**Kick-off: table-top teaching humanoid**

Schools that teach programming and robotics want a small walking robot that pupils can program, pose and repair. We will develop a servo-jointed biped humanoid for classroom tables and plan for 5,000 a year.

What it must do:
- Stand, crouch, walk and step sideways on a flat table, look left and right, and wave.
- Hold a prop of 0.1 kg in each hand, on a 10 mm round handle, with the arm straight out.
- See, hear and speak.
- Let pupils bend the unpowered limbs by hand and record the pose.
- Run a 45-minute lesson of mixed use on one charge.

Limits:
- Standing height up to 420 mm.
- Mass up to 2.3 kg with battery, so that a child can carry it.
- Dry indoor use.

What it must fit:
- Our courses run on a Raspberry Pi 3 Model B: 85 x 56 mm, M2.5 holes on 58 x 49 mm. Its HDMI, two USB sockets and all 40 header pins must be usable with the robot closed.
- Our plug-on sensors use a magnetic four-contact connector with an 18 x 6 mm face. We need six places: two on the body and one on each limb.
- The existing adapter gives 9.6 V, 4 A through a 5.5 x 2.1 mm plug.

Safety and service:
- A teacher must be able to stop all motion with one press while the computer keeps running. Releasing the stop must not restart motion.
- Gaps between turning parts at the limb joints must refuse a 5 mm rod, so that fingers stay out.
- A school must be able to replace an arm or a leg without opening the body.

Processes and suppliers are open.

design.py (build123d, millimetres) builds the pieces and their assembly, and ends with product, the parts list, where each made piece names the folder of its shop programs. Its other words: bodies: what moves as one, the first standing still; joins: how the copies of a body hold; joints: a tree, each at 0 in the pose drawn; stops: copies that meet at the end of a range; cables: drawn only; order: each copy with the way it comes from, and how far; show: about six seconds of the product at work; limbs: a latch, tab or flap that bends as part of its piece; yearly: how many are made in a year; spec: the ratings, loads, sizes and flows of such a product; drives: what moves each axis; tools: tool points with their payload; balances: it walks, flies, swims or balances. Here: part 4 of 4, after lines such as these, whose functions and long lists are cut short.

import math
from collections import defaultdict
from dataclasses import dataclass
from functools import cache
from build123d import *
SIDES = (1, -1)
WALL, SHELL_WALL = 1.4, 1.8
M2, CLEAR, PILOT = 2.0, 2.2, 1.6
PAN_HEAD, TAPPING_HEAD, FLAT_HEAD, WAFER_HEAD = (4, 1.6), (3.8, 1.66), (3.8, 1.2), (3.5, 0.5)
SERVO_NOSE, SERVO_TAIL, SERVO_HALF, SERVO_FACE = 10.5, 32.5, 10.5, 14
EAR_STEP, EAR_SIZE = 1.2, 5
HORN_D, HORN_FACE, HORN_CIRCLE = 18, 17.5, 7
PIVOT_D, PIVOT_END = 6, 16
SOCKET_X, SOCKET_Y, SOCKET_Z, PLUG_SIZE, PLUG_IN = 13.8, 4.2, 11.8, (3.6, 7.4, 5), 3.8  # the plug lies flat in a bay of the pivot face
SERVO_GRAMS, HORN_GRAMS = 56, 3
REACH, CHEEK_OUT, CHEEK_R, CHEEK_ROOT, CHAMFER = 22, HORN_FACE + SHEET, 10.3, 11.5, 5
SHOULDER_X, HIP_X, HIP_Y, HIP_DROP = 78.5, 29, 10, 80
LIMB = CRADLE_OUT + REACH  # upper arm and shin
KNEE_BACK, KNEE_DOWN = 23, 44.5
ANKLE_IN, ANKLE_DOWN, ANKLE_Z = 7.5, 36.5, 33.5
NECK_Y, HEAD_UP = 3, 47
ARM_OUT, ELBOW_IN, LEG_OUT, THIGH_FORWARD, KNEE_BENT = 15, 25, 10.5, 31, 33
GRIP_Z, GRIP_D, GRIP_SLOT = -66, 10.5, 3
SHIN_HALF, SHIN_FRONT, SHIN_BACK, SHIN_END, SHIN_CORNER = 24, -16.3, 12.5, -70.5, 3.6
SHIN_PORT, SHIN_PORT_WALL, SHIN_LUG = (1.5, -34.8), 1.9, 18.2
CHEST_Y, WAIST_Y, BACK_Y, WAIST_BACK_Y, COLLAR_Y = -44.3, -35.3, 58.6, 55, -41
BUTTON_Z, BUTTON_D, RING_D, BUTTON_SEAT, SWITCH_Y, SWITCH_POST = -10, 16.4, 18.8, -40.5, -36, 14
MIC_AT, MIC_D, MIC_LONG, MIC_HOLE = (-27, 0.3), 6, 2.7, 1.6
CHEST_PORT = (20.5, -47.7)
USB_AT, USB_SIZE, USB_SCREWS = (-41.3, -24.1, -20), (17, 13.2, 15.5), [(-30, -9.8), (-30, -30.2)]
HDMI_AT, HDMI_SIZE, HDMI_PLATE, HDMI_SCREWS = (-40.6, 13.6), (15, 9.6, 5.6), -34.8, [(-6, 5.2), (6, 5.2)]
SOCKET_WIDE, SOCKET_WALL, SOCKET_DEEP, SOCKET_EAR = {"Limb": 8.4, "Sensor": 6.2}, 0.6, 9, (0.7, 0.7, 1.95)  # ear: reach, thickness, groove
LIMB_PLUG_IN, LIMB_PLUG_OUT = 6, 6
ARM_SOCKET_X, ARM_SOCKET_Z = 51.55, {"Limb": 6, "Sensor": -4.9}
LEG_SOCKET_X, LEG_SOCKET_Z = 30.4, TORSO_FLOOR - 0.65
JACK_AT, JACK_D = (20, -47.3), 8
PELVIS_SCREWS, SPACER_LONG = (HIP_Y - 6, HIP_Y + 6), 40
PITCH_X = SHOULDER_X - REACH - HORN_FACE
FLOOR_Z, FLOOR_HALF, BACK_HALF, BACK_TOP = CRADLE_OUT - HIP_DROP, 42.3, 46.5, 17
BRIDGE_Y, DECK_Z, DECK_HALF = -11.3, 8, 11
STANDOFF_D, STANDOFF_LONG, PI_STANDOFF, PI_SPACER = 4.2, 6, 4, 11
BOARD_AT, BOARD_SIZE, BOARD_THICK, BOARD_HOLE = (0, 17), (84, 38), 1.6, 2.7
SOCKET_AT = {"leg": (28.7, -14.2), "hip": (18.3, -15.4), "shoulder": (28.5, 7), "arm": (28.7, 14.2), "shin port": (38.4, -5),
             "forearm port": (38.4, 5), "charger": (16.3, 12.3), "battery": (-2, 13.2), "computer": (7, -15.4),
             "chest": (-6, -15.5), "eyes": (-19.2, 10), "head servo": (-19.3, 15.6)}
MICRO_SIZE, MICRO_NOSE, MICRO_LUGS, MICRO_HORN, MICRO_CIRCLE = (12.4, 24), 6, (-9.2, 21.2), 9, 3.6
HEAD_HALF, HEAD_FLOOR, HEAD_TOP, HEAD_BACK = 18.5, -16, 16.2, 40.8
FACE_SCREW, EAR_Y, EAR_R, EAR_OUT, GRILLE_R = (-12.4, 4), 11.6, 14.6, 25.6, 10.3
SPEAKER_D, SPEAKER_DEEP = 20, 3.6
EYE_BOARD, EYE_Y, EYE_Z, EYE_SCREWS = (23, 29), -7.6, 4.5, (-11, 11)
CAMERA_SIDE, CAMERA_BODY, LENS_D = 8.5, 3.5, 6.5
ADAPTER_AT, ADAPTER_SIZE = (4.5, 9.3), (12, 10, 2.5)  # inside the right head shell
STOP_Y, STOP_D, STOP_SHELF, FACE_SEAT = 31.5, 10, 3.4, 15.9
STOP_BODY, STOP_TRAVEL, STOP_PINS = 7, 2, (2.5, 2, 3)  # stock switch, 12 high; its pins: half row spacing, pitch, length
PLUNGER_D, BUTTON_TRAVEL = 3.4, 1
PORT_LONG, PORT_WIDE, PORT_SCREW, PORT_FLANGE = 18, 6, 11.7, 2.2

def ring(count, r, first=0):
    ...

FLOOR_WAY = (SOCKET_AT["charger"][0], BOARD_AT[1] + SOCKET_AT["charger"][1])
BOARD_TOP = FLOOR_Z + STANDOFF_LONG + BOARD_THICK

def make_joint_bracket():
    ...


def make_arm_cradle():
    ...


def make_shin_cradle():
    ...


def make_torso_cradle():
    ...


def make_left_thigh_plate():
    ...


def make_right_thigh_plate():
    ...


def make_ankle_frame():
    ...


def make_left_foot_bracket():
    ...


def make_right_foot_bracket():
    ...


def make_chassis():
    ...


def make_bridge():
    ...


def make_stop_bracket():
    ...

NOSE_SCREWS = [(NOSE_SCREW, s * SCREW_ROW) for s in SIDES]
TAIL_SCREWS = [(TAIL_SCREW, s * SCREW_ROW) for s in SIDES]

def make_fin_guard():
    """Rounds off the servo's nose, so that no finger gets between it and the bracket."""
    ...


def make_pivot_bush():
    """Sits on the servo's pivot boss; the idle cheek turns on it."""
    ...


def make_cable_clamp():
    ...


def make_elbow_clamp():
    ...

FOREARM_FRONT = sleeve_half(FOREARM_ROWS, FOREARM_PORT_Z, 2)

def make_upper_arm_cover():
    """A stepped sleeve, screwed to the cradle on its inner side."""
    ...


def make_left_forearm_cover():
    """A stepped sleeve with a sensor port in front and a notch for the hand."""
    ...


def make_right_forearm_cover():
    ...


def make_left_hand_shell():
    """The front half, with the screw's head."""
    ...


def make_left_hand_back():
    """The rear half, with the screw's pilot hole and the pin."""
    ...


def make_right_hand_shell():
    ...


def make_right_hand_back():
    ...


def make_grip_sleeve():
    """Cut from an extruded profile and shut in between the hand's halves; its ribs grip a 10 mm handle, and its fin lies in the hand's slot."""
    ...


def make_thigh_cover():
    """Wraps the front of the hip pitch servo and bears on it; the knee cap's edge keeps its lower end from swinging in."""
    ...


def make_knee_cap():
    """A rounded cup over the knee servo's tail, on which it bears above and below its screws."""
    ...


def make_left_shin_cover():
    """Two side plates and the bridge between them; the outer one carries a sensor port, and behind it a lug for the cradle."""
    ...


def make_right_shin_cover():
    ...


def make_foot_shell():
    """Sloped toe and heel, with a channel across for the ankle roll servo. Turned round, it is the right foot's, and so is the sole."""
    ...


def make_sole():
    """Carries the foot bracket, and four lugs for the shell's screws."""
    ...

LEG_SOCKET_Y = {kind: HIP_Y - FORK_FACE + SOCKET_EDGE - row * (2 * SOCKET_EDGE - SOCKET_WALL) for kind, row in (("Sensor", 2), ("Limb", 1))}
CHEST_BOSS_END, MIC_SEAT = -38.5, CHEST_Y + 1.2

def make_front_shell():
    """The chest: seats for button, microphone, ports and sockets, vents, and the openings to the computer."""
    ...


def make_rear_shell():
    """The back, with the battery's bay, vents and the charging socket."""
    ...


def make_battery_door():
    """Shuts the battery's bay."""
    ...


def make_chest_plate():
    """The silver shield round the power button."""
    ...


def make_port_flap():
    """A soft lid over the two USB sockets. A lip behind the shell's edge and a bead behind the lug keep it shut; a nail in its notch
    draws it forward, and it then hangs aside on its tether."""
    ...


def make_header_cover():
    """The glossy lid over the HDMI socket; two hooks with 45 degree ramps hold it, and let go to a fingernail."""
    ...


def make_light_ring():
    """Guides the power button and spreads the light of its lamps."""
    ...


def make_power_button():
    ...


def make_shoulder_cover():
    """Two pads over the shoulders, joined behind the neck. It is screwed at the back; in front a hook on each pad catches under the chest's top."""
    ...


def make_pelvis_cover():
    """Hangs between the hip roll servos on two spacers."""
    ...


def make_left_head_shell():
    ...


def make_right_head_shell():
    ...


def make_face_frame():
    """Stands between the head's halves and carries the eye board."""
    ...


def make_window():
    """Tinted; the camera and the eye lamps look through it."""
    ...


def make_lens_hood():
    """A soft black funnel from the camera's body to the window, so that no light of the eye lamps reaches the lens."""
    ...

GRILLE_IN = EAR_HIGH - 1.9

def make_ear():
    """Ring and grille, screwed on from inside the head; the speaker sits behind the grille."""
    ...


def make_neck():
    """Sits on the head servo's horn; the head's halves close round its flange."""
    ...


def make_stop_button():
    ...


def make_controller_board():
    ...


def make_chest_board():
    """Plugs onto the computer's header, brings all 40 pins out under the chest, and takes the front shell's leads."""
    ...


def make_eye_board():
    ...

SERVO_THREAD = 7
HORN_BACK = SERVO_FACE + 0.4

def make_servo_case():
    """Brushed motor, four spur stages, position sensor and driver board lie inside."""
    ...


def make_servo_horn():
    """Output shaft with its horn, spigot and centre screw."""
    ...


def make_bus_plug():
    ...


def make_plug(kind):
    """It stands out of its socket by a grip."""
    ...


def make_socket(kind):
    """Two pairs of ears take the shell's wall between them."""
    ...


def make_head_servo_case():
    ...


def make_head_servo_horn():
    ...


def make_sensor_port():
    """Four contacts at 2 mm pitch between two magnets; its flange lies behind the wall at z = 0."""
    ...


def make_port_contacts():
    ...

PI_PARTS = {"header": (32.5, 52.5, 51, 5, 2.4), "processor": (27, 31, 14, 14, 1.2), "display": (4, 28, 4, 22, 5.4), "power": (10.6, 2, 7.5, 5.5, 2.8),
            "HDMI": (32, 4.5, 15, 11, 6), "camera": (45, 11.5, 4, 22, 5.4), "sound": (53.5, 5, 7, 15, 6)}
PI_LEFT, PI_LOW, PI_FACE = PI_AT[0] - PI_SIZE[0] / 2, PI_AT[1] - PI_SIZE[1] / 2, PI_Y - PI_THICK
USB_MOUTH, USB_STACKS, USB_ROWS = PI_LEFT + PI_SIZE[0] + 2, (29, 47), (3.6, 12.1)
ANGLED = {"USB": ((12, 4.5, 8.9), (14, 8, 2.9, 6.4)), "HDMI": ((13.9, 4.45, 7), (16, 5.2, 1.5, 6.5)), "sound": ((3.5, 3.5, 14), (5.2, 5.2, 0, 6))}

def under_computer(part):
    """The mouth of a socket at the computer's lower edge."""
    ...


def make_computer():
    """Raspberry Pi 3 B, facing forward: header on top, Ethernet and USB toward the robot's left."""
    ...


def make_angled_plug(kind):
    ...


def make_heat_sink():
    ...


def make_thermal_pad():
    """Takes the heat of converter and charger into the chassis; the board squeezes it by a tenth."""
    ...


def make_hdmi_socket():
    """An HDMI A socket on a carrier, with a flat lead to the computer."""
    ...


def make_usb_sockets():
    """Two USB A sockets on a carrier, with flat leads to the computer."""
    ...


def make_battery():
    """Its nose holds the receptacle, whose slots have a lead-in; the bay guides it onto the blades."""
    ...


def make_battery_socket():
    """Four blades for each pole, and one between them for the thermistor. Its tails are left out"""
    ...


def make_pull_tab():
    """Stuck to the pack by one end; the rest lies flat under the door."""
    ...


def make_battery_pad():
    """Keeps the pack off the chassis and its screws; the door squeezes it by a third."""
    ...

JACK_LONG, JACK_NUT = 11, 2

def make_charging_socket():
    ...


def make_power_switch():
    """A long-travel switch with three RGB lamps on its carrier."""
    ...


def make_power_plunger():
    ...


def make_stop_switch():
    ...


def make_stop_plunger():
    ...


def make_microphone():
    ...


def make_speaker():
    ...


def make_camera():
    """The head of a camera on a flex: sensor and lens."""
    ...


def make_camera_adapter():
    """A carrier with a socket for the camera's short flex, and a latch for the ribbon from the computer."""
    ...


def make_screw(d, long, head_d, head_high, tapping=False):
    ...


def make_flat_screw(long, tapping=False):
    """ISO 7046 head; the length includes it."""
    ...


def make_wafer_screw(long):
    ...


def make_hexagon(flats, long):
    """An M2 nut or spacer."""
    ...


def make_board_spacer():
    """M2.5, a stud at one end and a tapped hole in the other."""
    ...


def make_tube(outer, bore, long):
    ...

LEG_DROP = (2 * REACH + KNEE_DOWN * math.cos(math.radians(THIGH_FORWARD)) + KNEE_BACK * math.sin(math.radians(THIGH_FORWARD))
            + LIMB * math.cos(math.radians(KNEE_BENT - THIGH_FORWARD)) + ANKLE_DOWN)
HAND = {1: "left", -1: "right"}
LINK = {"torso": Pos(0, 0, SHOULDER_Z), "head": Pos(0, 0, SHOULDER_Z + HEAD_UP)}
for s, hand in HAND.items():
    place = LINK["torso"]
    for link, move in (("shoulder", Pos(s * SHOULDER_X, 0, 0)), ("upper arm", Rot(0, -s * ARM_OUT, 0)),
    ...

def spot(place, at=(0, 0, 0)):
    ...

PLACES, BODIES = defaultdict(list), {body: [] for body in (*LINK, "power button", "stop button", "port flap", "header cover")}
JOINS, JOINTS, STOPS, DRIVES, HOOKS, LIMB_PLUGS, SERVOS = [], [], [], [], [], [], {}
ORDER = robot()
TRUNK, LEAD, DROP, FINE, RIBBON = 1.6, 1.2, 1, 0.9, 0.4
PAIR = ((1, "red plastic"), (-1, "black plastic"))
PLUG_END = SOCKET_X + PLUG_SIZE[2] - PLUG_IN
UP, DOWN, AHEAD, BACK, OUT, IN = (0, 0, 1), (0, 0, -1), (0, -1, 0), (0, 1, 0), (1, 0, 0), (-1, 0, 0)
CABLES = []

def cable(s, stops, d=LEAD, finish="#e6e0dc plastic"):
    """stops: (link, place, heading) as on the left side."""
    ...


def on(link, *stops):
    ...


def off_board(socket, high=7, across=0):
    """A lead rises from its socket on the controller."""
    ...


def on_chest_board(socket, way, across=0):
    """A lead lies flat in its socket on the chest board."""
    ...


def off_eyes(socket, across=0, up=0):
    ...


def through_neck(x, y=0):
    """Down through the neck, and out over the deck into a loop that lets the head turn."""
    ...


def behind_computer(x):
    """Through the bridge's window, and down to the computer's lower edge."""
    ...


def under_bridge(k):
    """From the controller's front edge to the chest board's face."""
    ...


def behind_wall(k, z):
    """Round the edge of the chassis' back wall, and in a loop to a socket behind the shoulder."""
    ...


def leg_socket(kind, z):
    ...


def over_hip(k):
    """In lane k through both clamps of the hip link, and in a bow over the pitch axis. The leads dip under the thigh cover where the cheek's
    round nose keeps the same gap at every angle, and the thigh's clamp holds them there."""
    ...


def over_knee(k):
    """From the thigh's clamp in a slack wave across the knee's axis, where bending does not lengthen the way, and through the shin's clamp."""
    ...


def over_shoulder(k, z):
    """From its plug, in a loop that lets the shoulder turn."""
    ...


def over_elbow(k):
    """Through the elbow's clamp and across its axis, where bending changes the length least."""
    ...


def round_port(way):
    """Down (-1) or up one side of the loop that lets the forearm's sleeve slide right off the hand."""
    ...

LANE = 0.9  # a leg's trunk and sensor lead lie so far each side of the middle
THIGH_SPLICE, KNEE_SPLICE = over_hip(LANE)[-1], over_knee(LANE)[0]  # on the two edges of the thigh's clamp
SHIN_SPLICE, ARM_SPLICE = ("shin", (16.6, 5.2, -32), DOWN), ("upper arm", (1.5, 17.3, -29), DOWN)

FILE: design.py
for s in SIDES:
    fall = ((-7.4, -34), (-7.1, FLOOR_Z), (-6.4, -47), (-6.4, -54))
    cable(s, [*off_board("hip"), *on("torso", ((22, -3.5, -23), (0.6, -1, 0)), *[((HIP_X - 5, y, z), DOWN) for y, z in fall],
              ((HIP_X - SOCKET_Y, HIP_Y - SOCKET_Z, PLUG_END - HIP_DROP), DOWN))], DROP)
    cable(s, [*off_board("leg", 14), *on("torso", ((29.5, -3.5, -15), (0.2, -1, 0)), ((LEG_SOCKET_X, LEG_SOCKET_Y["Limb"], -23), DOWN)),
              leg_socket("Limb", SOCKET_DEEP)], TRUNK)
    cable(s, [leg_socket("Limb", -LIMB_PLUG_OUT), *over_hip(LANE), *over_knee(LANE), ("shin", (18.5, 3.5, -22), (-0.5, 0.5, -1)), SHIN_SPLICE], TRUNK)
    cable(s, [(*THIGH_SPLICE[:2], (0.2, -0.5, 1)), *on("thigh", ((14, -3, -16.9), (-1, -1, -0.3)), ((11, -4.8, -21.5), (-0.1, 0.3, -1)),
              ((11, -0.5, -25), BACK), ((SOCKET_Z, SOCKET_Y, -PLUG_END - 4), UP), ((SOCKET_Z, SOCKET_Y, -PLUG_END), UP))], DROP)
    cable(s, [KNEE_SPLICE, *on("thigh", ((17, 6, -30), DOWN), ((15.5, 8, -38), (-1, -0.1, -1)), ((11.8, 4.2, -40.5), (-0.1, -1, -0.4)),
              ((SOCKET_Z, 1.8, -44), DOWN), ((SOCKET_Z, KNEE_BACK - PLUG_END, -SOCKET_Y - KNEE_DOWN), BACK))], DROP)
    cable(s, [SHIN_SPLICE, *on("shin", ((15, 7, -37), (-0.7, 0.2, -1)), ((SOCKET_Z, SOCKET_Y, PLUG_END - LIMB), DOWN))], DROP)
    cable(s, [SHIN_SPLICE, *on("shin", ((17, 6, -41), (0.2, 0, -1)), ((20, 6, -51), (0.2, -0.3, -1))),
              *on("ankle", ((20.6, 0, -8), (0, -0.5, -1)), ((20.3, -5, -18), (-0.2, -0.5, -1)), ((18, -8.5, -23.2), (-0.5, -0.8, -0.7)),
                  ((15, -12.2, -26.5), (-0.4, -0.2, -1)), ((PLUG_END - ANKLE_IN, -SOCKET_Z, SOCKET_Y - ANKLE_DOWN), IN))], DROP)
    cable(s, [*off_board("shin port"), *on("torso", ((37, 4, -22), (-0.2, -1, 0)), ((35, -8, -33), (0, -0.2, -1)),
              ((33.5, -11.5, -41.5), (-0.6, -0.8, -0.8))), leg_socket("Sensor", SOCKET_DEEP)])
    cable(s, [leg_socket("Sensor", -LIMB_PLUG_OUT), *over_hip(-LANE), *over_knee(-LANE),
              *on("shin", ((19, -6.5, -21.8), (0, -1, -0.4)), ((19, -10.2, -27.3), DOWN), ((18.8, -4.2, -33.3), BACK),
                  ((SHIN_HALF - SHIN_PORT_WALL - PORT_FLANGE - TRUNK / 2, SHIN_PORT[0], SHIN_PORT[1] + 5), (0, 0.6, 1)))], TRUNK)

    cable(s, [*off_board("shoulder"), *on("torso", ((22, 25, -17), (-0.6, 0, 1)), ((21, 24, -9), (0.2, -0.3, 1)),
              ((PITCH_X - SOCKET_Z, PLUG_END, -SOCKET_Y), (0.3, -1, 0)))], DROP)
    cable(s, [*off_board("arm", 14), ("torso", (35, 29.5, -15), OUT), *behind_wall(1, ARM_SOCKET_Z["Limb"])])
    cable(s, [*off_board("forearm port"), *on("torso", ((37, 16, -21), (0, -0.5, 1)), ((40, 21, -13), BACK)),
              *behind_wall(-1, ARM_SOCKET_Z["Sensor"])], DROP)
    cable(s, [*over_shoulder(1, ARM_SOCKET_Z["Limb"]), ("upper arm", (-2, 17, -19), (0.8, 0, -1)), ARM_SPLICE])
    cable(s, [("upper arm", (-SOCKET_Y, SOCKET_Z, -PLUG_END), (0, 0.2, -1)), ("upper arm", (-2, 15, -22), (0.5, 0.6, -1)), ARM_SPLICE], DROP)
    cable(s, [ARM_SPLICE, *over_elbow(1.5), *on("forearm", ((2.6, 16.5, -20), (0, -0.5, -1)), ((-0.8, 14, -24.3), (-1, -0.5, 0)),
              ((-SOCKET_Y, SOCKET_Z, -PLUG_END), UP))], DROP)
    cable(s, [*over_shoulder(-1, ARM_SOCKET_Z["Sensor"]), ("upper arm", (-4, 17.5, -20), (0.5, 0, -1)), *over_elbow(-1.5),
              *on("forearm", ((-8, 17, -18), (-1, -0.6, -0.8)), ((-12.6, 8, -21.5), AHEAD), ((-12.6, -11, -21.5), AHEAD)),
              *round_port(-1), *round_port(1), ("forearm", (6, -16.4, -21.5), IN),
              ("forearm", (0, WALL + PORT_FLANGE + DROP / 2 - FOREARM_FRONT - 0.1, -26), (-0.5, 0, -1))], DROP)
    cable(s, [on_chest_board("chest port", DOWN), *on("torso", ((14, -32, -40), OUT), ((29, -31.5, -42), (1, 0.3, -0.2)), ((33.5, -24, -44), BACK),
              ((33.5, -20, -48), DOWN), ((33, -25, -51), AHEAD), ((28, -30.4, -48.5), (-1, -0.2, 0.2)),
              ((CHEST_PORT[0], WAIST_Y + SHELL_WALL + PORT_FLANGE + DROP / 2, CHEST_PORT[1]), IN))], DROP)
    for lane, colour in PAIR:
        cable(s, [*off_eyes("speaker", lane / 2), *on("head", ((12 + lane / 2, 24, 10), BACK), ((13 + lane / 2, 33, 1), DOWN),
                  ((13 + lane / 2, 24, -8), AHEAD), ((12, 15 - lane, -4), (0, -1, 1)), ((HEAD_HALF - 1.5, EAR_Y - lane, 0), OUT),
                  ((HEAD_HALF + GRILLE_IN - SPEAKER_DEEP, EAR_Y - lane, 0), OUT))], FINE, colour)

for lane, colour in PAIR:
    x, y = FLOOR_WAY[0] - 2.5 * lane, FLOOR_WAY[1]
    cable(1, on("torso", ((x, y, FLOOR_Z + STANDOFF_LONG), DOWN), ((x, y, -45.5), DOWN), ((6, 31 + lane, -51), IN), ((-8 + lane, 36, -49), BACK),
                ((2, 41 - lane, -47.3), OUT), ((13, 37.5 - lane, -47.3), OUT), ((JACK_AT[0] + lane, WAIST_BACK_Y - JACK_LONG, JACK_AT[1]), BACK)),
          TRUNK, colour)
    cable(1, [*off_board("computer", across=2 * lane), ("torso", (0, lane - 5, lane - 21), (-1, -0.3, 0)), *under_bridge(0.7 * lane),
              *on("torso", ((0.7 * lane - 20.5, -31.5, -25), UP), ((0.7 * lane - 20, -31.5, -7), UP)), on_chest_board("supply", UP, -2 * lane)],
          LEAD, colour)
    cable(1, [*off_eyes("stop", lane / 2), *on("head", ((lane / 2 - 9, 10, -4), (0, 1, 0.2)), ((lane / 2 - 10, 22, 0), BACK),
              ((-STOP_PINS[0] - 0.3, STOP_Y - 1 - lane, STOP_SHELF - STOP_PINS[2] + 0.5), OUT))], FINE, colour)
    x, y = SOCKET_AT["eyes"]
    cable(1, [*off_eyes("controller", 1.3, 1.5 + lane / 2), ("head", (lane / 2 - 5, 0, -2), DOWN), *through_neck(-3, lane / 2 + 0.8),
              *on("torso", ((lane / 2 - 16, 17, -14), (0, 0.6, -1)), ((x + lane / 2, BOARD_AT[1] + y, BOARD_TOP + 6), DOWN),
                  ((x + lane / 2, BOARD_AT[1] + y, BOARD_TOP), DOWN))], FINE, colour)
cable(1, [*off_board("chest"), ("torso", (-10, -3, -23), (-1, -0.8, 0)), *under_bridge(2), on_chest_board("controller", (0.3, 0, 1))])
cable(1, [*off_board("head servo"), *on("torso", ((-13, 25, -21), (1, -1, 0.1)), ((0, NECK_Y + 12, DECK_Z - 20), UP))], DROP)
cable(1, [on_chest_board("button", OUT), *on("torso", ((22, -33, -24), (1, -0.3, 0)), ((36, -36, -15), UP), ((28, -36, -2), IN),
          ((18, -32.5, -4), IN), ((6, SWITCH_Y + 1.2 + DROP / 2, BUTTON_Z + 4), IN))], DROP)
cable(1, [on_chest_board("microphone", IN), *on("torso", ((-44, -34, 9), UP), ((-34, -34, 16), OUT), ((-20, -36, 6), DOWN), ((-24, -38, -6), IN),
          ((-36, -36, -2), UP), ((-31, -36, 2), OUT), ((MIC_AT[0], MIC_SEAT + MIC_LONG, MIC_AT[1]), AHEAD))], FINE)
for k, stack_at in enumerate(USB_STACKS):
    z, head_of = PI_LOW + stack_at, USB_MOUTH + sum(ANGLED["USB"][1][2:]) / 2
    cable(1, on("torso", ((USB_AT[0] + USB_SIZE[0], -35 - k, USB_AT[2] - 4), OUT), ((4, -34 - k, -29), OUT), ((33, -36 - k, -27), OUT),
                ((38, -37.5 - k, -20), UP), ((22, -36.5 - k, z - 6), UP), ((29, -38.5, z), OUT), ((41, -35, z), OUT),
                ((head_of, PI_FACE - USB_ROWS[0] - ANGLED["USB"][1][1] / 2, z), BACK)), RIBBON, "black plastic")
x, y, z = under_computer("HDMI").position
cable(1, on("torso", ((0, HDMI_PLATE + 1.4, 4), DOWN), ((-4, -32, -10), DOWN), ((1, -32, -16), OUT), ((7, -32, -8), UP), ((12, -33, 5), UP),
            ((17, -36, 9), OUT), ((24, -32, 3), (0, 1, -1)), ((22, -26, -5), DOWN), ((14, -25, -15), (-1, 0, -1)),
            ((3.5, -23, -33), DOWN), ((x + ANGLED["HDMI"][1][0] / 2, y, z - 4), IN)), RIBBON, "black plastic")
x, y, z = under_computer("sound").position
cable(1, [*off_eyes("sound"), ("head", (5, 0, -12), (-0.2, -0.3, -1)), *through_neck(3.5, 1), *behind_computer(x),
          ("torso", (x, y + ANGLED["sound"][1][1] / 2, z - 4), (0, -1, -0.5))], LEAD)
along, up, _, _, tall = PI_PARTS["camera"]
(y, z), (_, high, thick), wall = ADAPTER_AT, ADAPTER_SIZE, WALL - HEAD_HALF
cable(1, on("head", ((0, EYE_Y - 0.5, EYE_Z - CAMERA_SIDE / 2), DOWN), ((-3, -9, -6), DOWN), ((-8, -8, -12), (-1, 1, 0)),
            ((-14.5, -2, -8), UP), ((-13, -2, 6), UP), ((wall + thick - 0.3, y, z + high / 4), (-0.2, 1, 0.5))),
      RIBBON, "#b8742a plastic")
cable(1, [*on("head", ((wall + thick - 0.7, y, z - high / 2), DOWN), ((-11, 6, -7), OUT), ((-2, 6, -11), (1, 0, -1))),
          *through_neck(1.5, -0.5), *behind_computer(PI_LEFT + along), *on("torso", ((PI_LEFT + along, -19, -39.5), AHEAD),
          ((PI_LEFT + along, -25, -32), UP), ((PI_LEFT + along, PI_FACE - tall, PI_LOW + up), BACK))], RIBBON, "white plastic")



SWAY, CROUCH, STEP, STEP_HIGH = 60, 20, 36, 18  # swayed so far, its weight lies over one sole, and the other foot may lift


def corner(a, b, opposite):
    """A triangle's angle between two of its sides."""
    return math.degrees(math.acos((a * a + b * b - opposite * opposite) / (2 * a * b)))


def sole(hand, aside, rise):
    """The leg's angles that hold a sole level, so far outward and upward of its standing place under the torso."""
    ankle = Vector(-ANKLE_IN, 0, -LEG_DROP).rotate(Axis.Y, -LEG_OUT) + (aside, 0, rise)
    drop = math.sqrt(ankle.length ** 2 - ANKLE_IN ** 2)
    roll = math.degrees(math.atan2(ankle.X, -ankle.Z) + math.atan2(ANKLE_IN, drop)) - LEG_OUT
    thigh, span = math.hypot(KNEE_BACK, KNEE_DOWN), drop - 2 * REACH - ANKLE_DOWN
    hip = THIGH_FORWARD - math.degrees(math.atan2(KNEE_BACK, KNEE_DOWN)) - corner(thigh, span, LIMB)
    foot = KNEE_BENT - THIGH_FORWARD - corner(LIMB, span, thigh)
    angles = {"hip roll": roll, "hip pitch": hip, "knee": -hip - foot, "ankle pitch": foot, "ankle roll": roll}
    return {f"{hand} {joint}": round(angle, 1) for joint, angle in angles.items()}


def arm_at(hand, pitch, roll, elbow):
    return {f"{hand} shoulder pitch": pitch, f"{hand} shoulder roll": roll, f"{hand} elbow": elbow}


def arms(roll, elbow):
    return {**arm_at("left", 0, roll, elbow), **arm_at("right", 0, roll, elbow)}


def stance(s, drawn_in=0, lifted=0):
    """The weight on side s, whose arm reaches out; the other arm swings forward, and the other foot may be drawn in and lifted."""
    return {"head yaw": s * 45, **sole(HAND[s], -SWAY, CROUCH), **sole(HAND[-s], SWAY - drawn_in, CROUCH + lifted),
            **arm_at(HAND[s], 0, 70, -25), **arm_at(HAND[-s], 75, 0, 20)}


STANDING = {drive["joint"]: 0 for drive in DRIVES}
SHOW = [{"move": move, "seconds": seconds} for move, seconds in (
    ({"power button": BUTTON_TRAVEL}, 0.15), ({"power button": 0, **arms(30, 0)}, 0.3),
    (stance(-1), 0.8), (stance(-1, STEP / 2, STEP_HIGH), 0.35), (stance(-1, STEP), 0.35),
    (stance(1, STEP), 1), (stance(1, STEP / 2, STEP_HIGH), 0.35), (stance(1), 0.35),
    ({**STANDING, **arms(105, -80)}, 1), (arms(105, -15), 0.35), (arms(105, -80), 0.35), (STANDING, 0.8))]


def copies(piece, shape):
    return [place * shape for place in PLACES[piece]]


if __name__ == "__main__":
    assembly = Compound(children=[
        *copies("Joint bracket", make_joint_bracket()),  # Joint bracket
        *copies("Arm cradle", make_arm_cradle()),  # Arm cradle
        *copies("Shin cradle", make_shin_cradle()),  # Shin cradle
        *copies("Torso cradle", make_torso_cradle()),  # Torso cradle
        *copies("Left thigh plate", make_left_thigh_plate()),  # Left thigh plate
        *copies("Right thigh plate", make_right_thigh_plate()),  # Right thigh plate
        *copies("Ankle frame", make_ankle_frame()),  # Ankle frame
        *copies("Left foot bracket", make_left_foot_bracket()),  # Left foot bracket
        *copies("Right foot bracket", make_right_foot_bracket()),  # Right foot bracket
        *copies("Chassis", make_chassis()),  # Chassis
        *copies("Bridge", make_bridge()),  # Bridge
        *copies("Stop bracket", make_stop_bracket()),  # Stop bracket
        *copies("Upper arm cover", make_upper_arm_cover()),  # Upper arm cover
        *copies("Left forearm cover", make_left_forearm_cover()),  # Left forearm cover
        *copies("Right forearm cover", make_right_forearm_cover()),  # Right forearm cover
        *copies("Thigh cover", make_thigh_cover()),  # Thigh cover
        *copies("Knee cap", make_knee_cap()),  # Knee cap
        *copies("Left shin cover", make_left_shin_cover()),  # Left shin cover
        *copies("Right shin cover", make_right_shin_cover()),  # Right shin cover
        *copies("Chest plate", make_chest_plate()),  # Chest plate
        *copies("Shoulder cover", make_shoulder_cover()),  # Shoulder cover
        *copies("Pelvis cover", make_pelvis_cover()),  # Pelvis cover
        *copies("Left head shell", make_left_head_shell()),  # Left head shell
        *copies("Right head shell", make_right_head_shell()),  # Right head shell
        *copies("Face frame", make_face_frame()),  # Face frame
        *copies("Power button", make_power_button()),  # Power button
        *copies("Cable clamp", make_cable_clamp()),  # Cable clamp
        *copies("Elbow clamp", make_elbow_clamp()),  # Elbow clamp
        *copies("Foot shell", make_foot_shell()),  # Foot shell
        *copies("Fin guard", make_fin_guard()),  # Fin guard
        *copies("Left hand shell", make_left_hand_shell()),  # Left hand shell
        *copies("Left hand back", make_left_hand_back()),  # Left hand back
        *copies("Right hand shell", make_right_hand_shell()),  # Right hand shell
        *copies("Right hand back", make_right_hand_back()),  # Right hand back
        *copies("Sole", make_sole()),  # Sole
        *copies("Front shell", make_front_shell()),  # Front shell
        *copies("Rear shell", make_rear_shell()),  # Rear shell
        *copies("Battery door", make_battery_door()),  # Battery door
        *copies("Header cover", make_header_cover()),  # Header cover
        *copies("Ear", make_ear()),  # Ear
        *copies("Neck", make_neck()),  # Neck
        *copies("Stop button", make_stop_button()),  # Stop button
        *copies("Pivot bush", make_pivot_bush()),  # Pivot bush
        *copies("Port flap", make_port_flap()),  # Port flap
        *copies("Lens hood", make_lens_hood()),  # Lens hood
        *copies("Grip sleeve", make_grip_sleeve()),  # Grip sleeve
        *copies("Window", make_window()),  # Window
        *copies("Light ring", make_light_ring()),  # Light ring
        *copies("Controller board", make_controller_board()),  # Controller board
        *copies("Chest board", make_chest_board()),  # Chest board
        *copies("Eye board", make_eye_board()),  # Eye board
        *copies("Servo case", make_servo_case()),  # Servo case
        *copies("Servo horn", make_servo_horn()),  # Servo horn
        *copies("Head servo case", make_head_servo_case()),  # Head servo case
        *copies("Head servo horn", make_head_servo_horn()),  # Head servo horn
        *copies("Bus plug", make_bus_plug()),  # Bus plug
        *copies("Limb plug", make_plug("Limb")),  # Limb plug
        *copies("Limb socket", make_socket("Limb")),  # Limb socket
        *copies("Sensor plug", make_plug("Sensor")),  # Sensor plug
        *copies("Sensor socket", make_socket("Sensor")),  # Sensor socket
        *copies("Sensor port", make_sensor_port()),  # Sensor port
        *copies("Port contacts", make_port_contacts()),  # Port contacts
        *copies("Computer", make_computer()),  # Computer
        *copies("Heat sink", make_heat_sink()),  # Heat sink
        *copies("Thermal pad", make_thermal_pad()),  # Thermal pad
        *copies("USB plug", make_angled_plug("USB")),  # USB plug
        *copies("HDMI plug", make_angled_plug("HDMI")),  # HDMI plug
        *copies("Sound plug", make_angled_plug("sound")),  # Sound plug
        *copies("Battery", make_battery()),  # Battery
        *copies("Battery socket", make_battery_socket()),  # Battery socket
        *copies("Pull tab", make_pull_tab()),  # Pull tab
        *copies("Battery pad", make_battery_pad()),  # Battery pad
        *copies("Charging socket", make_charging_socket()),  # Charging socket
        *copies("Socket nut", make_tube(10, JACK_D, JACK_NUT)),  # Socket nut
        *copies("HDMI socket", make_hdmi_socket()),  # HDMI socket
        *copies("USB sockets", make_usb_sockets()),  # USB sockets
        *copies("Power switch", make_power_switch()),  # Power switch
        *copies("Power plunger", make_power_plunger()),  # Power plunger
        *copies("Stop switch", make_stop_switch()),  # Stop switch
        *copies("Stop plunger", make_stop_plunger()),  # Stop plunger
        *copies("Microphone", make_microphone()),  # Microphone
        *copies("Speaker", make_speaker()),  # Speaker
        *copies("Camera", make_camera()),  # Camera
        *copies("Camera adapter", make_camera_adapter()),  # Camera adapter
        *copies("Screw M2x4", make_screw(M2, 4, *PAN_HEAD)),  # Screw M2x4
        *copies("Screw M2x5", make_screw(M2, 5, *PAN_HEAD)),  # Screw M2x5
        *copies("Screw M2x6", make_screw(M2, 6, *PAN_HEAD)),  # Screw M2x6
        *copies("Flat screw M2x4", make_flat_screw(4)),  # Flat screw M2x4
        *copies("Flat screw M2x5", make_flat_screw(5)),  # Flat screw M2x5
        *copies("Flat screw M2x6", make_flat_screw(6)),  # Flat screw M2x6
        *copies("Flat screw M2x8", make_flat_screw(8)),  # Flat screw M2x8
        *copies("Flat screw M2x10", make_flat_screw(10)),  # Flat screw M2x10
        *copies("Wafer screw M2x3", make_wafer_screw(3)),  # Wafer screw M2x3
        *copies("Black flat screw M2x4", make_flat_screw(4)),  # Black flat screw M2x4
        *copies("Flat tapping screw 2x6", make_flat_screw(6, True)),  # Flat tapping screw 2x6
        *copies("Black flat tapping screw 2x6", make_flat_screw(6, True)),  # Black flat tapping screw 2x6
        *copies("Black flat tapping screw 2x18", make_flat_screw(18, True)),  # Black flat tapping screw 2x18
        *copies("Black screw M2x4", make_screw(M2, 4, *PAN_HEAD)),  # Black screw M2x4
        *copies("Black screw M2x5", make_screw(M2, 5, *PAN_HEAD)),  # Black screw M2x5
        *copies("Black screw M2x6", make_screw(M2, 6, *PAN_HEAD)),  # Black screw M2x6
        *copies("Screw M2.5x5", make_screw(2.5, 5, 5, 2.1)),  # Screw M2.5x5
        *copies("Tapping screw 2x6", make_screw(M2, 6, *TAPPING_HEAD, True)),  # Tapping screw 2x6
        *copies("Nut M2", make_hexagon(4, 1.6)),  # Nut M2
        *copies("Hexagon spacer", make_hexagon(4, SPACER_LONG)),  # Hexagon spacer
        *copies("Board spacer", make_board_spacer()),  # Board spacer
        *copies("Spacer washer", make_tube(4, CLEAR, EAR_STEP)),  # Spacer washer
        *copies("Standoff M2.5x4", make_tube(STANDOFF_D, 2.5, PI_STANDOFF)),  # Standoff M2.5x4
        *copies("Standoff M2.5x6", make_tube(STANDOFF_D, 2.5, STANDOFF_LONG)),  # Standoff M2.5x6
    ])


def tapped(spots, start, end):
    return [{"male": False, "d": M2, "pitch": 0.4, "from": [x, y, start], "to": [x, y, end]} for x, y in spots]


def flat_screw(long, finish="zinc steel", tapping=False):
    name = f"countersunk tapping screw for plastics 2 x {long}" if tapping else f"countersunk screw M2 x {long}, cross recess"
    thread = {"male": True, "d": M2, "pitch": -0.9 if tapping else 0.4, "from": [0, 0, -FLAT_HEAD[1]], "to": [0, 0, -long]}
    return {"bought": name, "finish": finish, "material": "cold-heading steel C10C", "grams": round(0.04 + 0.02 * long, 2), "threads": [thread]}


def made(name, look):
    return {"folder": name.lower().replace(" ", "_"), **look}


DARK = "#242426 plastic"
ALUMINIUM = {"material": "aluminium 5052-H32", "finish": "aluminium"}
SILVER = {"material": "PC-ABS", "finish": "#c8c9cb paint"}
SILVER_ON_BLACK = {**SILVER, "inside": DARK}
BLACK = {"material": "PC-ABS", "finish": DARK}
BOARD = {"material": "FR4", "finish": "green plastic"}
SERVO = "bus servo 7.4 V, 1.2 N m, 2 A stalled, metal gears 300:1, ball bearing, position sensor"
HEAD_SERVO = "small bus servo 7.4 V, 0.4 N m, 0.8 A stalled, metal gears, position sensor"
POWER_SWITCH = "push switch module, 1 mm travel, with return spring and three RGB lamps, 5 V"
STOP_SWITCH = "latching push switch 7 x 7 x 12, 2 mm stroke, with return spring, 30 V 0.1 A"
PORT = "magnetic 4-pin connector 18 x 6, 5 V 1 A"

SERVO_THREADS = tapped([(0, 0)], -PIVOT_END, 5 - PIVOT_END) + [
    thread for s in SIDES for spots, step in ((NOSE_SCREWS, EAR_STEP), (TAIL_SCREWS, 0))
    for thread in tapped(spots, s * (SERVO_FACE - step), s * (SERVO_FACE - SERVO_THREAD))]

product = {
    "name": "Educational humanoid robot",
    "yearly": 5000,
    "pieces": {  # machine screws come with a locking patch on the thread, which their catalogue names leave out
        "Joint bracket": made("Joint bracket", ALUMINIUM),
        "Arm cradle": made("Arm cradle", ALUMINIUM),
        "Shin cradle": made("Shin cradle", ALUMINIUM),
        "Torso cradle": made("Torso cradle", ALUMINIUM),
        "Left thigh plate": made("Left thigh plate", ALUMINIUM),
        "Right thigh plate": made("Right thigh plate", ALUMINIUM),
        "Ankle frame": made("Ankle frame", ALUMINIUM),
        "Left foot bracket": made("Left foot bracket", ALUMINIUM),
        "Right foot bracket": made("Right foot bracket", ALUMINIUM),
        "Chassis": made("Chassis", ALUMINIUM),
        "Bridge": made("Bridge", ALUMINIUM),
        "Stop bracket": made("Stop bracket", ALUMINIUM),
        "Upper arm cover": made("Upper arm cover", SILVER),
        "Left forearm cover": made("Left forearm cover", SILVER),
        "Right forearm cover": made("Right forearm cover", SILVER),
        "Thigh cover": made("Thigh cover", SILVER),
        "Knee cap": made("Knee cap", SILVER),
        "Left shin cover": made("Left shin cover", SILVER),
        "Right shin cover": made("Right shin cover", SILVER),
        "Chest plate": made("Chest plate", SILVER),
        "Shoulder cover": made("Shoulder cover", SILVER),
        "Pelvis cover": made("Pelvis cover", SILVER),
        "Left head shell": made("Left head shell", SILVER),
        "Right head shell": made("Right head shell", SILVER),
        "Face frame": made("Face frame", SILVER),
        "Power button": made("Power button", SILVER),
        "Cable clamp": made("Cable clamp", SILVER),
        "Elbow clamp": made("Elbow clamp", BLACK),
        "Foot shell": made("Foot shell", SILVER_ON_BLACK),
        "Fin guard": made("Fin guard", BLACK),
        "Left hand shell": made("Left hand shell", BLACK),
        "Left hand back": made("Left hand back", BLACK),
        "Right hand shell": made("Right hand shell", BLACK),
        "Right hand back": made("Right hand back", BLACK),
        "Sole": made("Sole", BLACK),
        "Front shell": made("Front shell", BLACK),
        "Rear shell": made("Rear shell", BLACK),
        "Battery door": made("Battery door", BLACK),
        "Header cover": made("Header cover", BLACK),
        "Ear": made("Ear", BLACK),
        "Neck": made("Neck", BLACK),
        "Stop button": made("Stop button", BLACK),
        "Pivot bush": made("Pivot bush", {"material": "acetal (POM)", "finish": "#242426 plastic"}),
        "Port flap": made("Port flap", {"material": "TPE", "finish": "#242426 plastic"}),
        "Lens hood": made("Lens hood", {"material": "TPE", "finish": "#242426 plastic"}),
        "Grip sleeve": made("Grip sleeve", {"material": "TPE", "finish": "#242426 plastic"}),
        "Window": made("Window", {"material": "PC", "finish": "#18181c plastic"}),
        "Light ring": made("Light ring", {"material": "PC", "finish": "#3434d8 plastic"}),
        "Controller board": made("Controller board", BOARD),
        "Chest board": made("Chest board", BOARD),
        "Eye board": made("Eye board", {**BOARD, "finish": DARK}),
        "Servo case": {"bought": SERVO, "finish": DARK, "material": "PA6-GF30", "grams": SERVO_GRAMS, "threads": SERVO_THREADS},
        "Servo horn": {"bought": SERVO, "finish": DARK, "material": "aluminium 6061-T6", "grams": HORN_GRAMS,
                       "threads": tapped(ring(4, HORN_CIRCLE), HORN_FACE, HORN_BACK)},
        "Head servo case": {"bought": HEAD_SERVO, "finish": DARK, "material": "PA6-GF30", "grams": 20},
        "Head servo horn": {"bought": HEAD_SERVO, "finish": DARK, "material": "aluminium 6061-T6", "grams": 2,
                            "threads": tapped([(s * MICRO_CIRCLE, 0) for s in SIDES], MICRO_HORN, 5.4)},
        "Bus plug": {"bought": "keyed 3-way plug, 2 mm pitch, 3 A", "finish": "white plastic", "material": "PA6", "grams": 0.3},
        "Limb plug": {"bought": "keyed latching 3-way plug, 2.5 mm pitch, 8 A", "finish": "white plastic", "material": "PA6", "grams": 0.8},
        "Limb socket": {"bought": "keyed 3-way panel socket with ears and lead, 8 A", "finish": "white plastic", "material": "PA6", "grams": 0.9},
        "Sensor plug": {"bought": "keyed latching 4-way plug, 1.25 mm pitch, 1 A", "finish": "white plastic", "material": "PA6", "grams": 0.4},
        "Sensor socket": {"bought": "keyed 4-way panel socket with ears and lead, 1 A", "finish": "white plastic", "material": "PA6", "grams": 0.5},
        "Sensor port": {"bought": PORT, "finish": DARK, "material": "PA6-GF30", "grams": 1.5,
                        "threads": tapped([(s * PORT_SCREW, 0) for s in SIDES], 0, -PORT_FLANGE)},
        "Port contacts": {"bought": PORT, "finish": "brass", "material": "brass C360", "grams": 0.05},
        "Computer": {"bought": "Raspberry Pi 3 Model B, 5 V 2.5 A", "finish": "green plastic", "material": "FR4", "grams": 45},
        "Heat sink": {"bought": "self-adhesive heat sink 14 x 14 x 4", "finish": "aluminium", "material": "aluminium 6061-T6", "grams": 1.2},
        "Thermal pad": {"bought": "self-adhesive silicone gap pad 10 x 14 x 5, 6 W/mK", "finish": "grey rubber", "material": "rubber", "grams": 2},
        "USB plug": {"bought": "flat angled USB A plug for a ribbon lead, 5 V 1.5 A", "finish": DARK, "material": "PA6", "grams": 1.5},
        "HDMI plug": {"bought": "flat angled HDMI A plug for a ribbon lead", "finish": DARK, "material": "PA6", "grams": 2},
        "Sound plug": {"bought": "angled 3.5 mm stereo plug", "finish": DARK, "material": "PA6", "grams": 1},
        "Battery": {"bought": "lithium-ion battery pack 7.4 V 2750 mAh, 35 A, 45 A peak, with protection board, 10k thermistor and blade receptacle",
                    "finish": "blue plastic", "grams": 108},
        "Battery socket": {"bought": "right-angle battery blade connector, 9 ways, 2.5 mm pitch, 12 A a blade", "finish": DARK, "grams": 2.5},
        "Pull tab": {"bought": "self-adhesive polyester pull tab 30 x 26", "finish": "white plastic", "grams": 0.2},
        "Battery pad": {"bought": "self-adhesive foam pad 14 x 36 x 1.2", "finish": "black foam", "material": "foam"},
        "Charging socket": {"bought": "panel DC socket 5.5 x 2.1, 12 V 5 A", "finish": DARK, "material": "brass C360", "grams": 3,
                            "threads": [{"male": True, "d": JACK_D, "pitch": 0.75, "from": [0, 0, 0], "to": [0, 0, -JACK_LONG]}]},
        "Socket nut": {"bought": "ring nut M8 x 0.75", "finish": "brass", "material": "brass C360", "grams": 0.5,
                       "threads": [{"male": False, "d": JACK_D, "pitch": 0.75, "from": [0, 0, 0], "to": [0, 0, JACK_NUT]}]},
        "HDMI socket": {"bought": "HDMI A panel socket with ribbon lead", "finish": "stainless steel", "grams": 3},
        "USB sockets": {"bought": "double USB A panel socket with leads, 5 V 1.2 A", "finish": "stainless steel", "grams": 6},
        "Power switch": {"bought": POWER_SWITCH, "finish": "green plastic", "grams": 2},
        "Power plunger": {"bought": POWER_SWITCH, "finish": DARK, "material": "PA6", "grams": 0.1},
        "Stop switch": {"bought": STOP_SWITCH, "finish": DARK, "material": "PC", "grams": 0.6},
        "Stop plunger": {"bought": STOP_SWITCH, "finish": "white plastic", "material": "PA6", "grams": 0.1},
        "Microphone": {"bought": "I2S microphone capsule 6 x 2.7 with lead, 3.3 V", "finish": DARK, "grams": 0.3},
        "Speaker": {"bought": "speaker 20 mm, 8 ohm 1 W", "finish": DARK, "grams": 3},
        "Camera": {"bought": "IMX219 camera head 8 MP, 8.5 x 8.5, on a 50 mm flex with board-to-board plug, 3.3 V", "finish": DARK, "grams": 0.5},
        "Camera adapter": {"bought": "self-adhesive camera adapter 12 x 10, board-to-board socket to latch for a 15-way 0.5 mm ribbon, 3.3 V",
                           "finish": "green plastic", "material": "FR4", "grams": 0.5},
        "Screw M2x4": {"bought": "ISO7045 M2x4"},
        "Screw M2x5": {"bought": "ISO7045 M2x5"},
        "Screw M2x6": {"bought": "ISO7045 M2x6"},
        "Flat screw M2x4": flat_screw(4),
        "Flat screw M2x5": flat_screw(5),
        "Flat screw M2x6": flat_screw(6),
        "Flat screw M2x8": flat_screw(8),
        "Flat screw M2x10": flat_screw(10),
        "Wafer screw M2x3": {"bought": "wafer head screw M2 x 3, cross recess", "finish": "zinc steel", "material": "cold-heading steel C10C",
                             "grams": 0.1, "threads": [{"male": True, "d": M2, "pitch": 0.4, "from": [0, 0, 0], "to": [0, 0, -3]}]},
        "Black flat screw M2x4": flat_screw(4, "blackened steel"),
        "Flat tapping screw 2x6": flat_screw(6, tapping=True),
        "Black flat tapping screw 2x6": flat_screw(6, "blackened steel", True),
        "Black flat tapping screw 2x18": flat_screw(18, "blackened steel", True),
        "Black screw M2x4": {"bought": "ISO7045 M2x4", "finish": "blackened steel"},
        "Black screw M2x5": {"bought": "ISO7045 M2x5", "finish": "blackened steel"},
        "Black screw M2x6": {"bought": "ISO7045 M2x6", "finish": "blackened steel"},
        "Screw M2.5x5": {"bought": "ISO7045 M2.5x5"},
        "Tapping screw 2x6": {"bought": "TAPPING 2x6"},
        "Nut M2": {"bought": "ISO4032 M2"},
        "Hexagon spacer": {"bought": "brass hexagon spacer M2 x 40, tapped", "finish": "brass", "material": "brass C360", "grams": 3.6,
                           "threads": tapped([(0, 0)], 0, SPACER_LONG)},
        "Board spacer": {"bought": "brass hexagon spacer M2.5 x 11, stud and tapped hole", "finish": "brass", "material": "brass C360", "grams": 1.5,
                         "threads": [{"male": True, "d": 2.5, "pitch": 0.45, "from": [0, 0, 0], "to": [0, 0, -5]},
                                     {"male": False, "d": 2.5, "pitch": 0.45, "from": [0, 0, PI_SPACER], "to": [0, 0, PI_SPACER - 6]}]},
        "Spacer washer": {"bought": "self-adhesive spacer washer 2.2 x 4 x 1.2", "finish": "black plastic", "material": "PA6", "grams": 0.02},
        "Standoff M2.5x4": {"bought": "STANDOFF M2.5x4"},
        "Standoff M2.5x6": {"bought": "STANDOFF M2.5x6"},
    },
    "bodies": BODIES,
    "joins": JOINS,
    "joints": sorted(JOINTS, key=lambda joint: list(BODIES).index(joint["moves"])),
    "stops": STOPS,
    "limbs": HOOKS,
    "drives": DRIVES,
    "tools": [{"on": f"{hand.title()} hand shell-1", "at": spot(LINK[f"{hand} forearm"], (0, 0, GRIP_Z)), "payload_kg": 0.1}
              for hand in HAND.values()],
    "balances": True,
    "cables": CABLES,
    "order": ORDER,
    "show": SHOW,
    "spec": {"grams": 2050, "size": [None, None, 370], "volts": 9.6, "watts": 38.4},
}
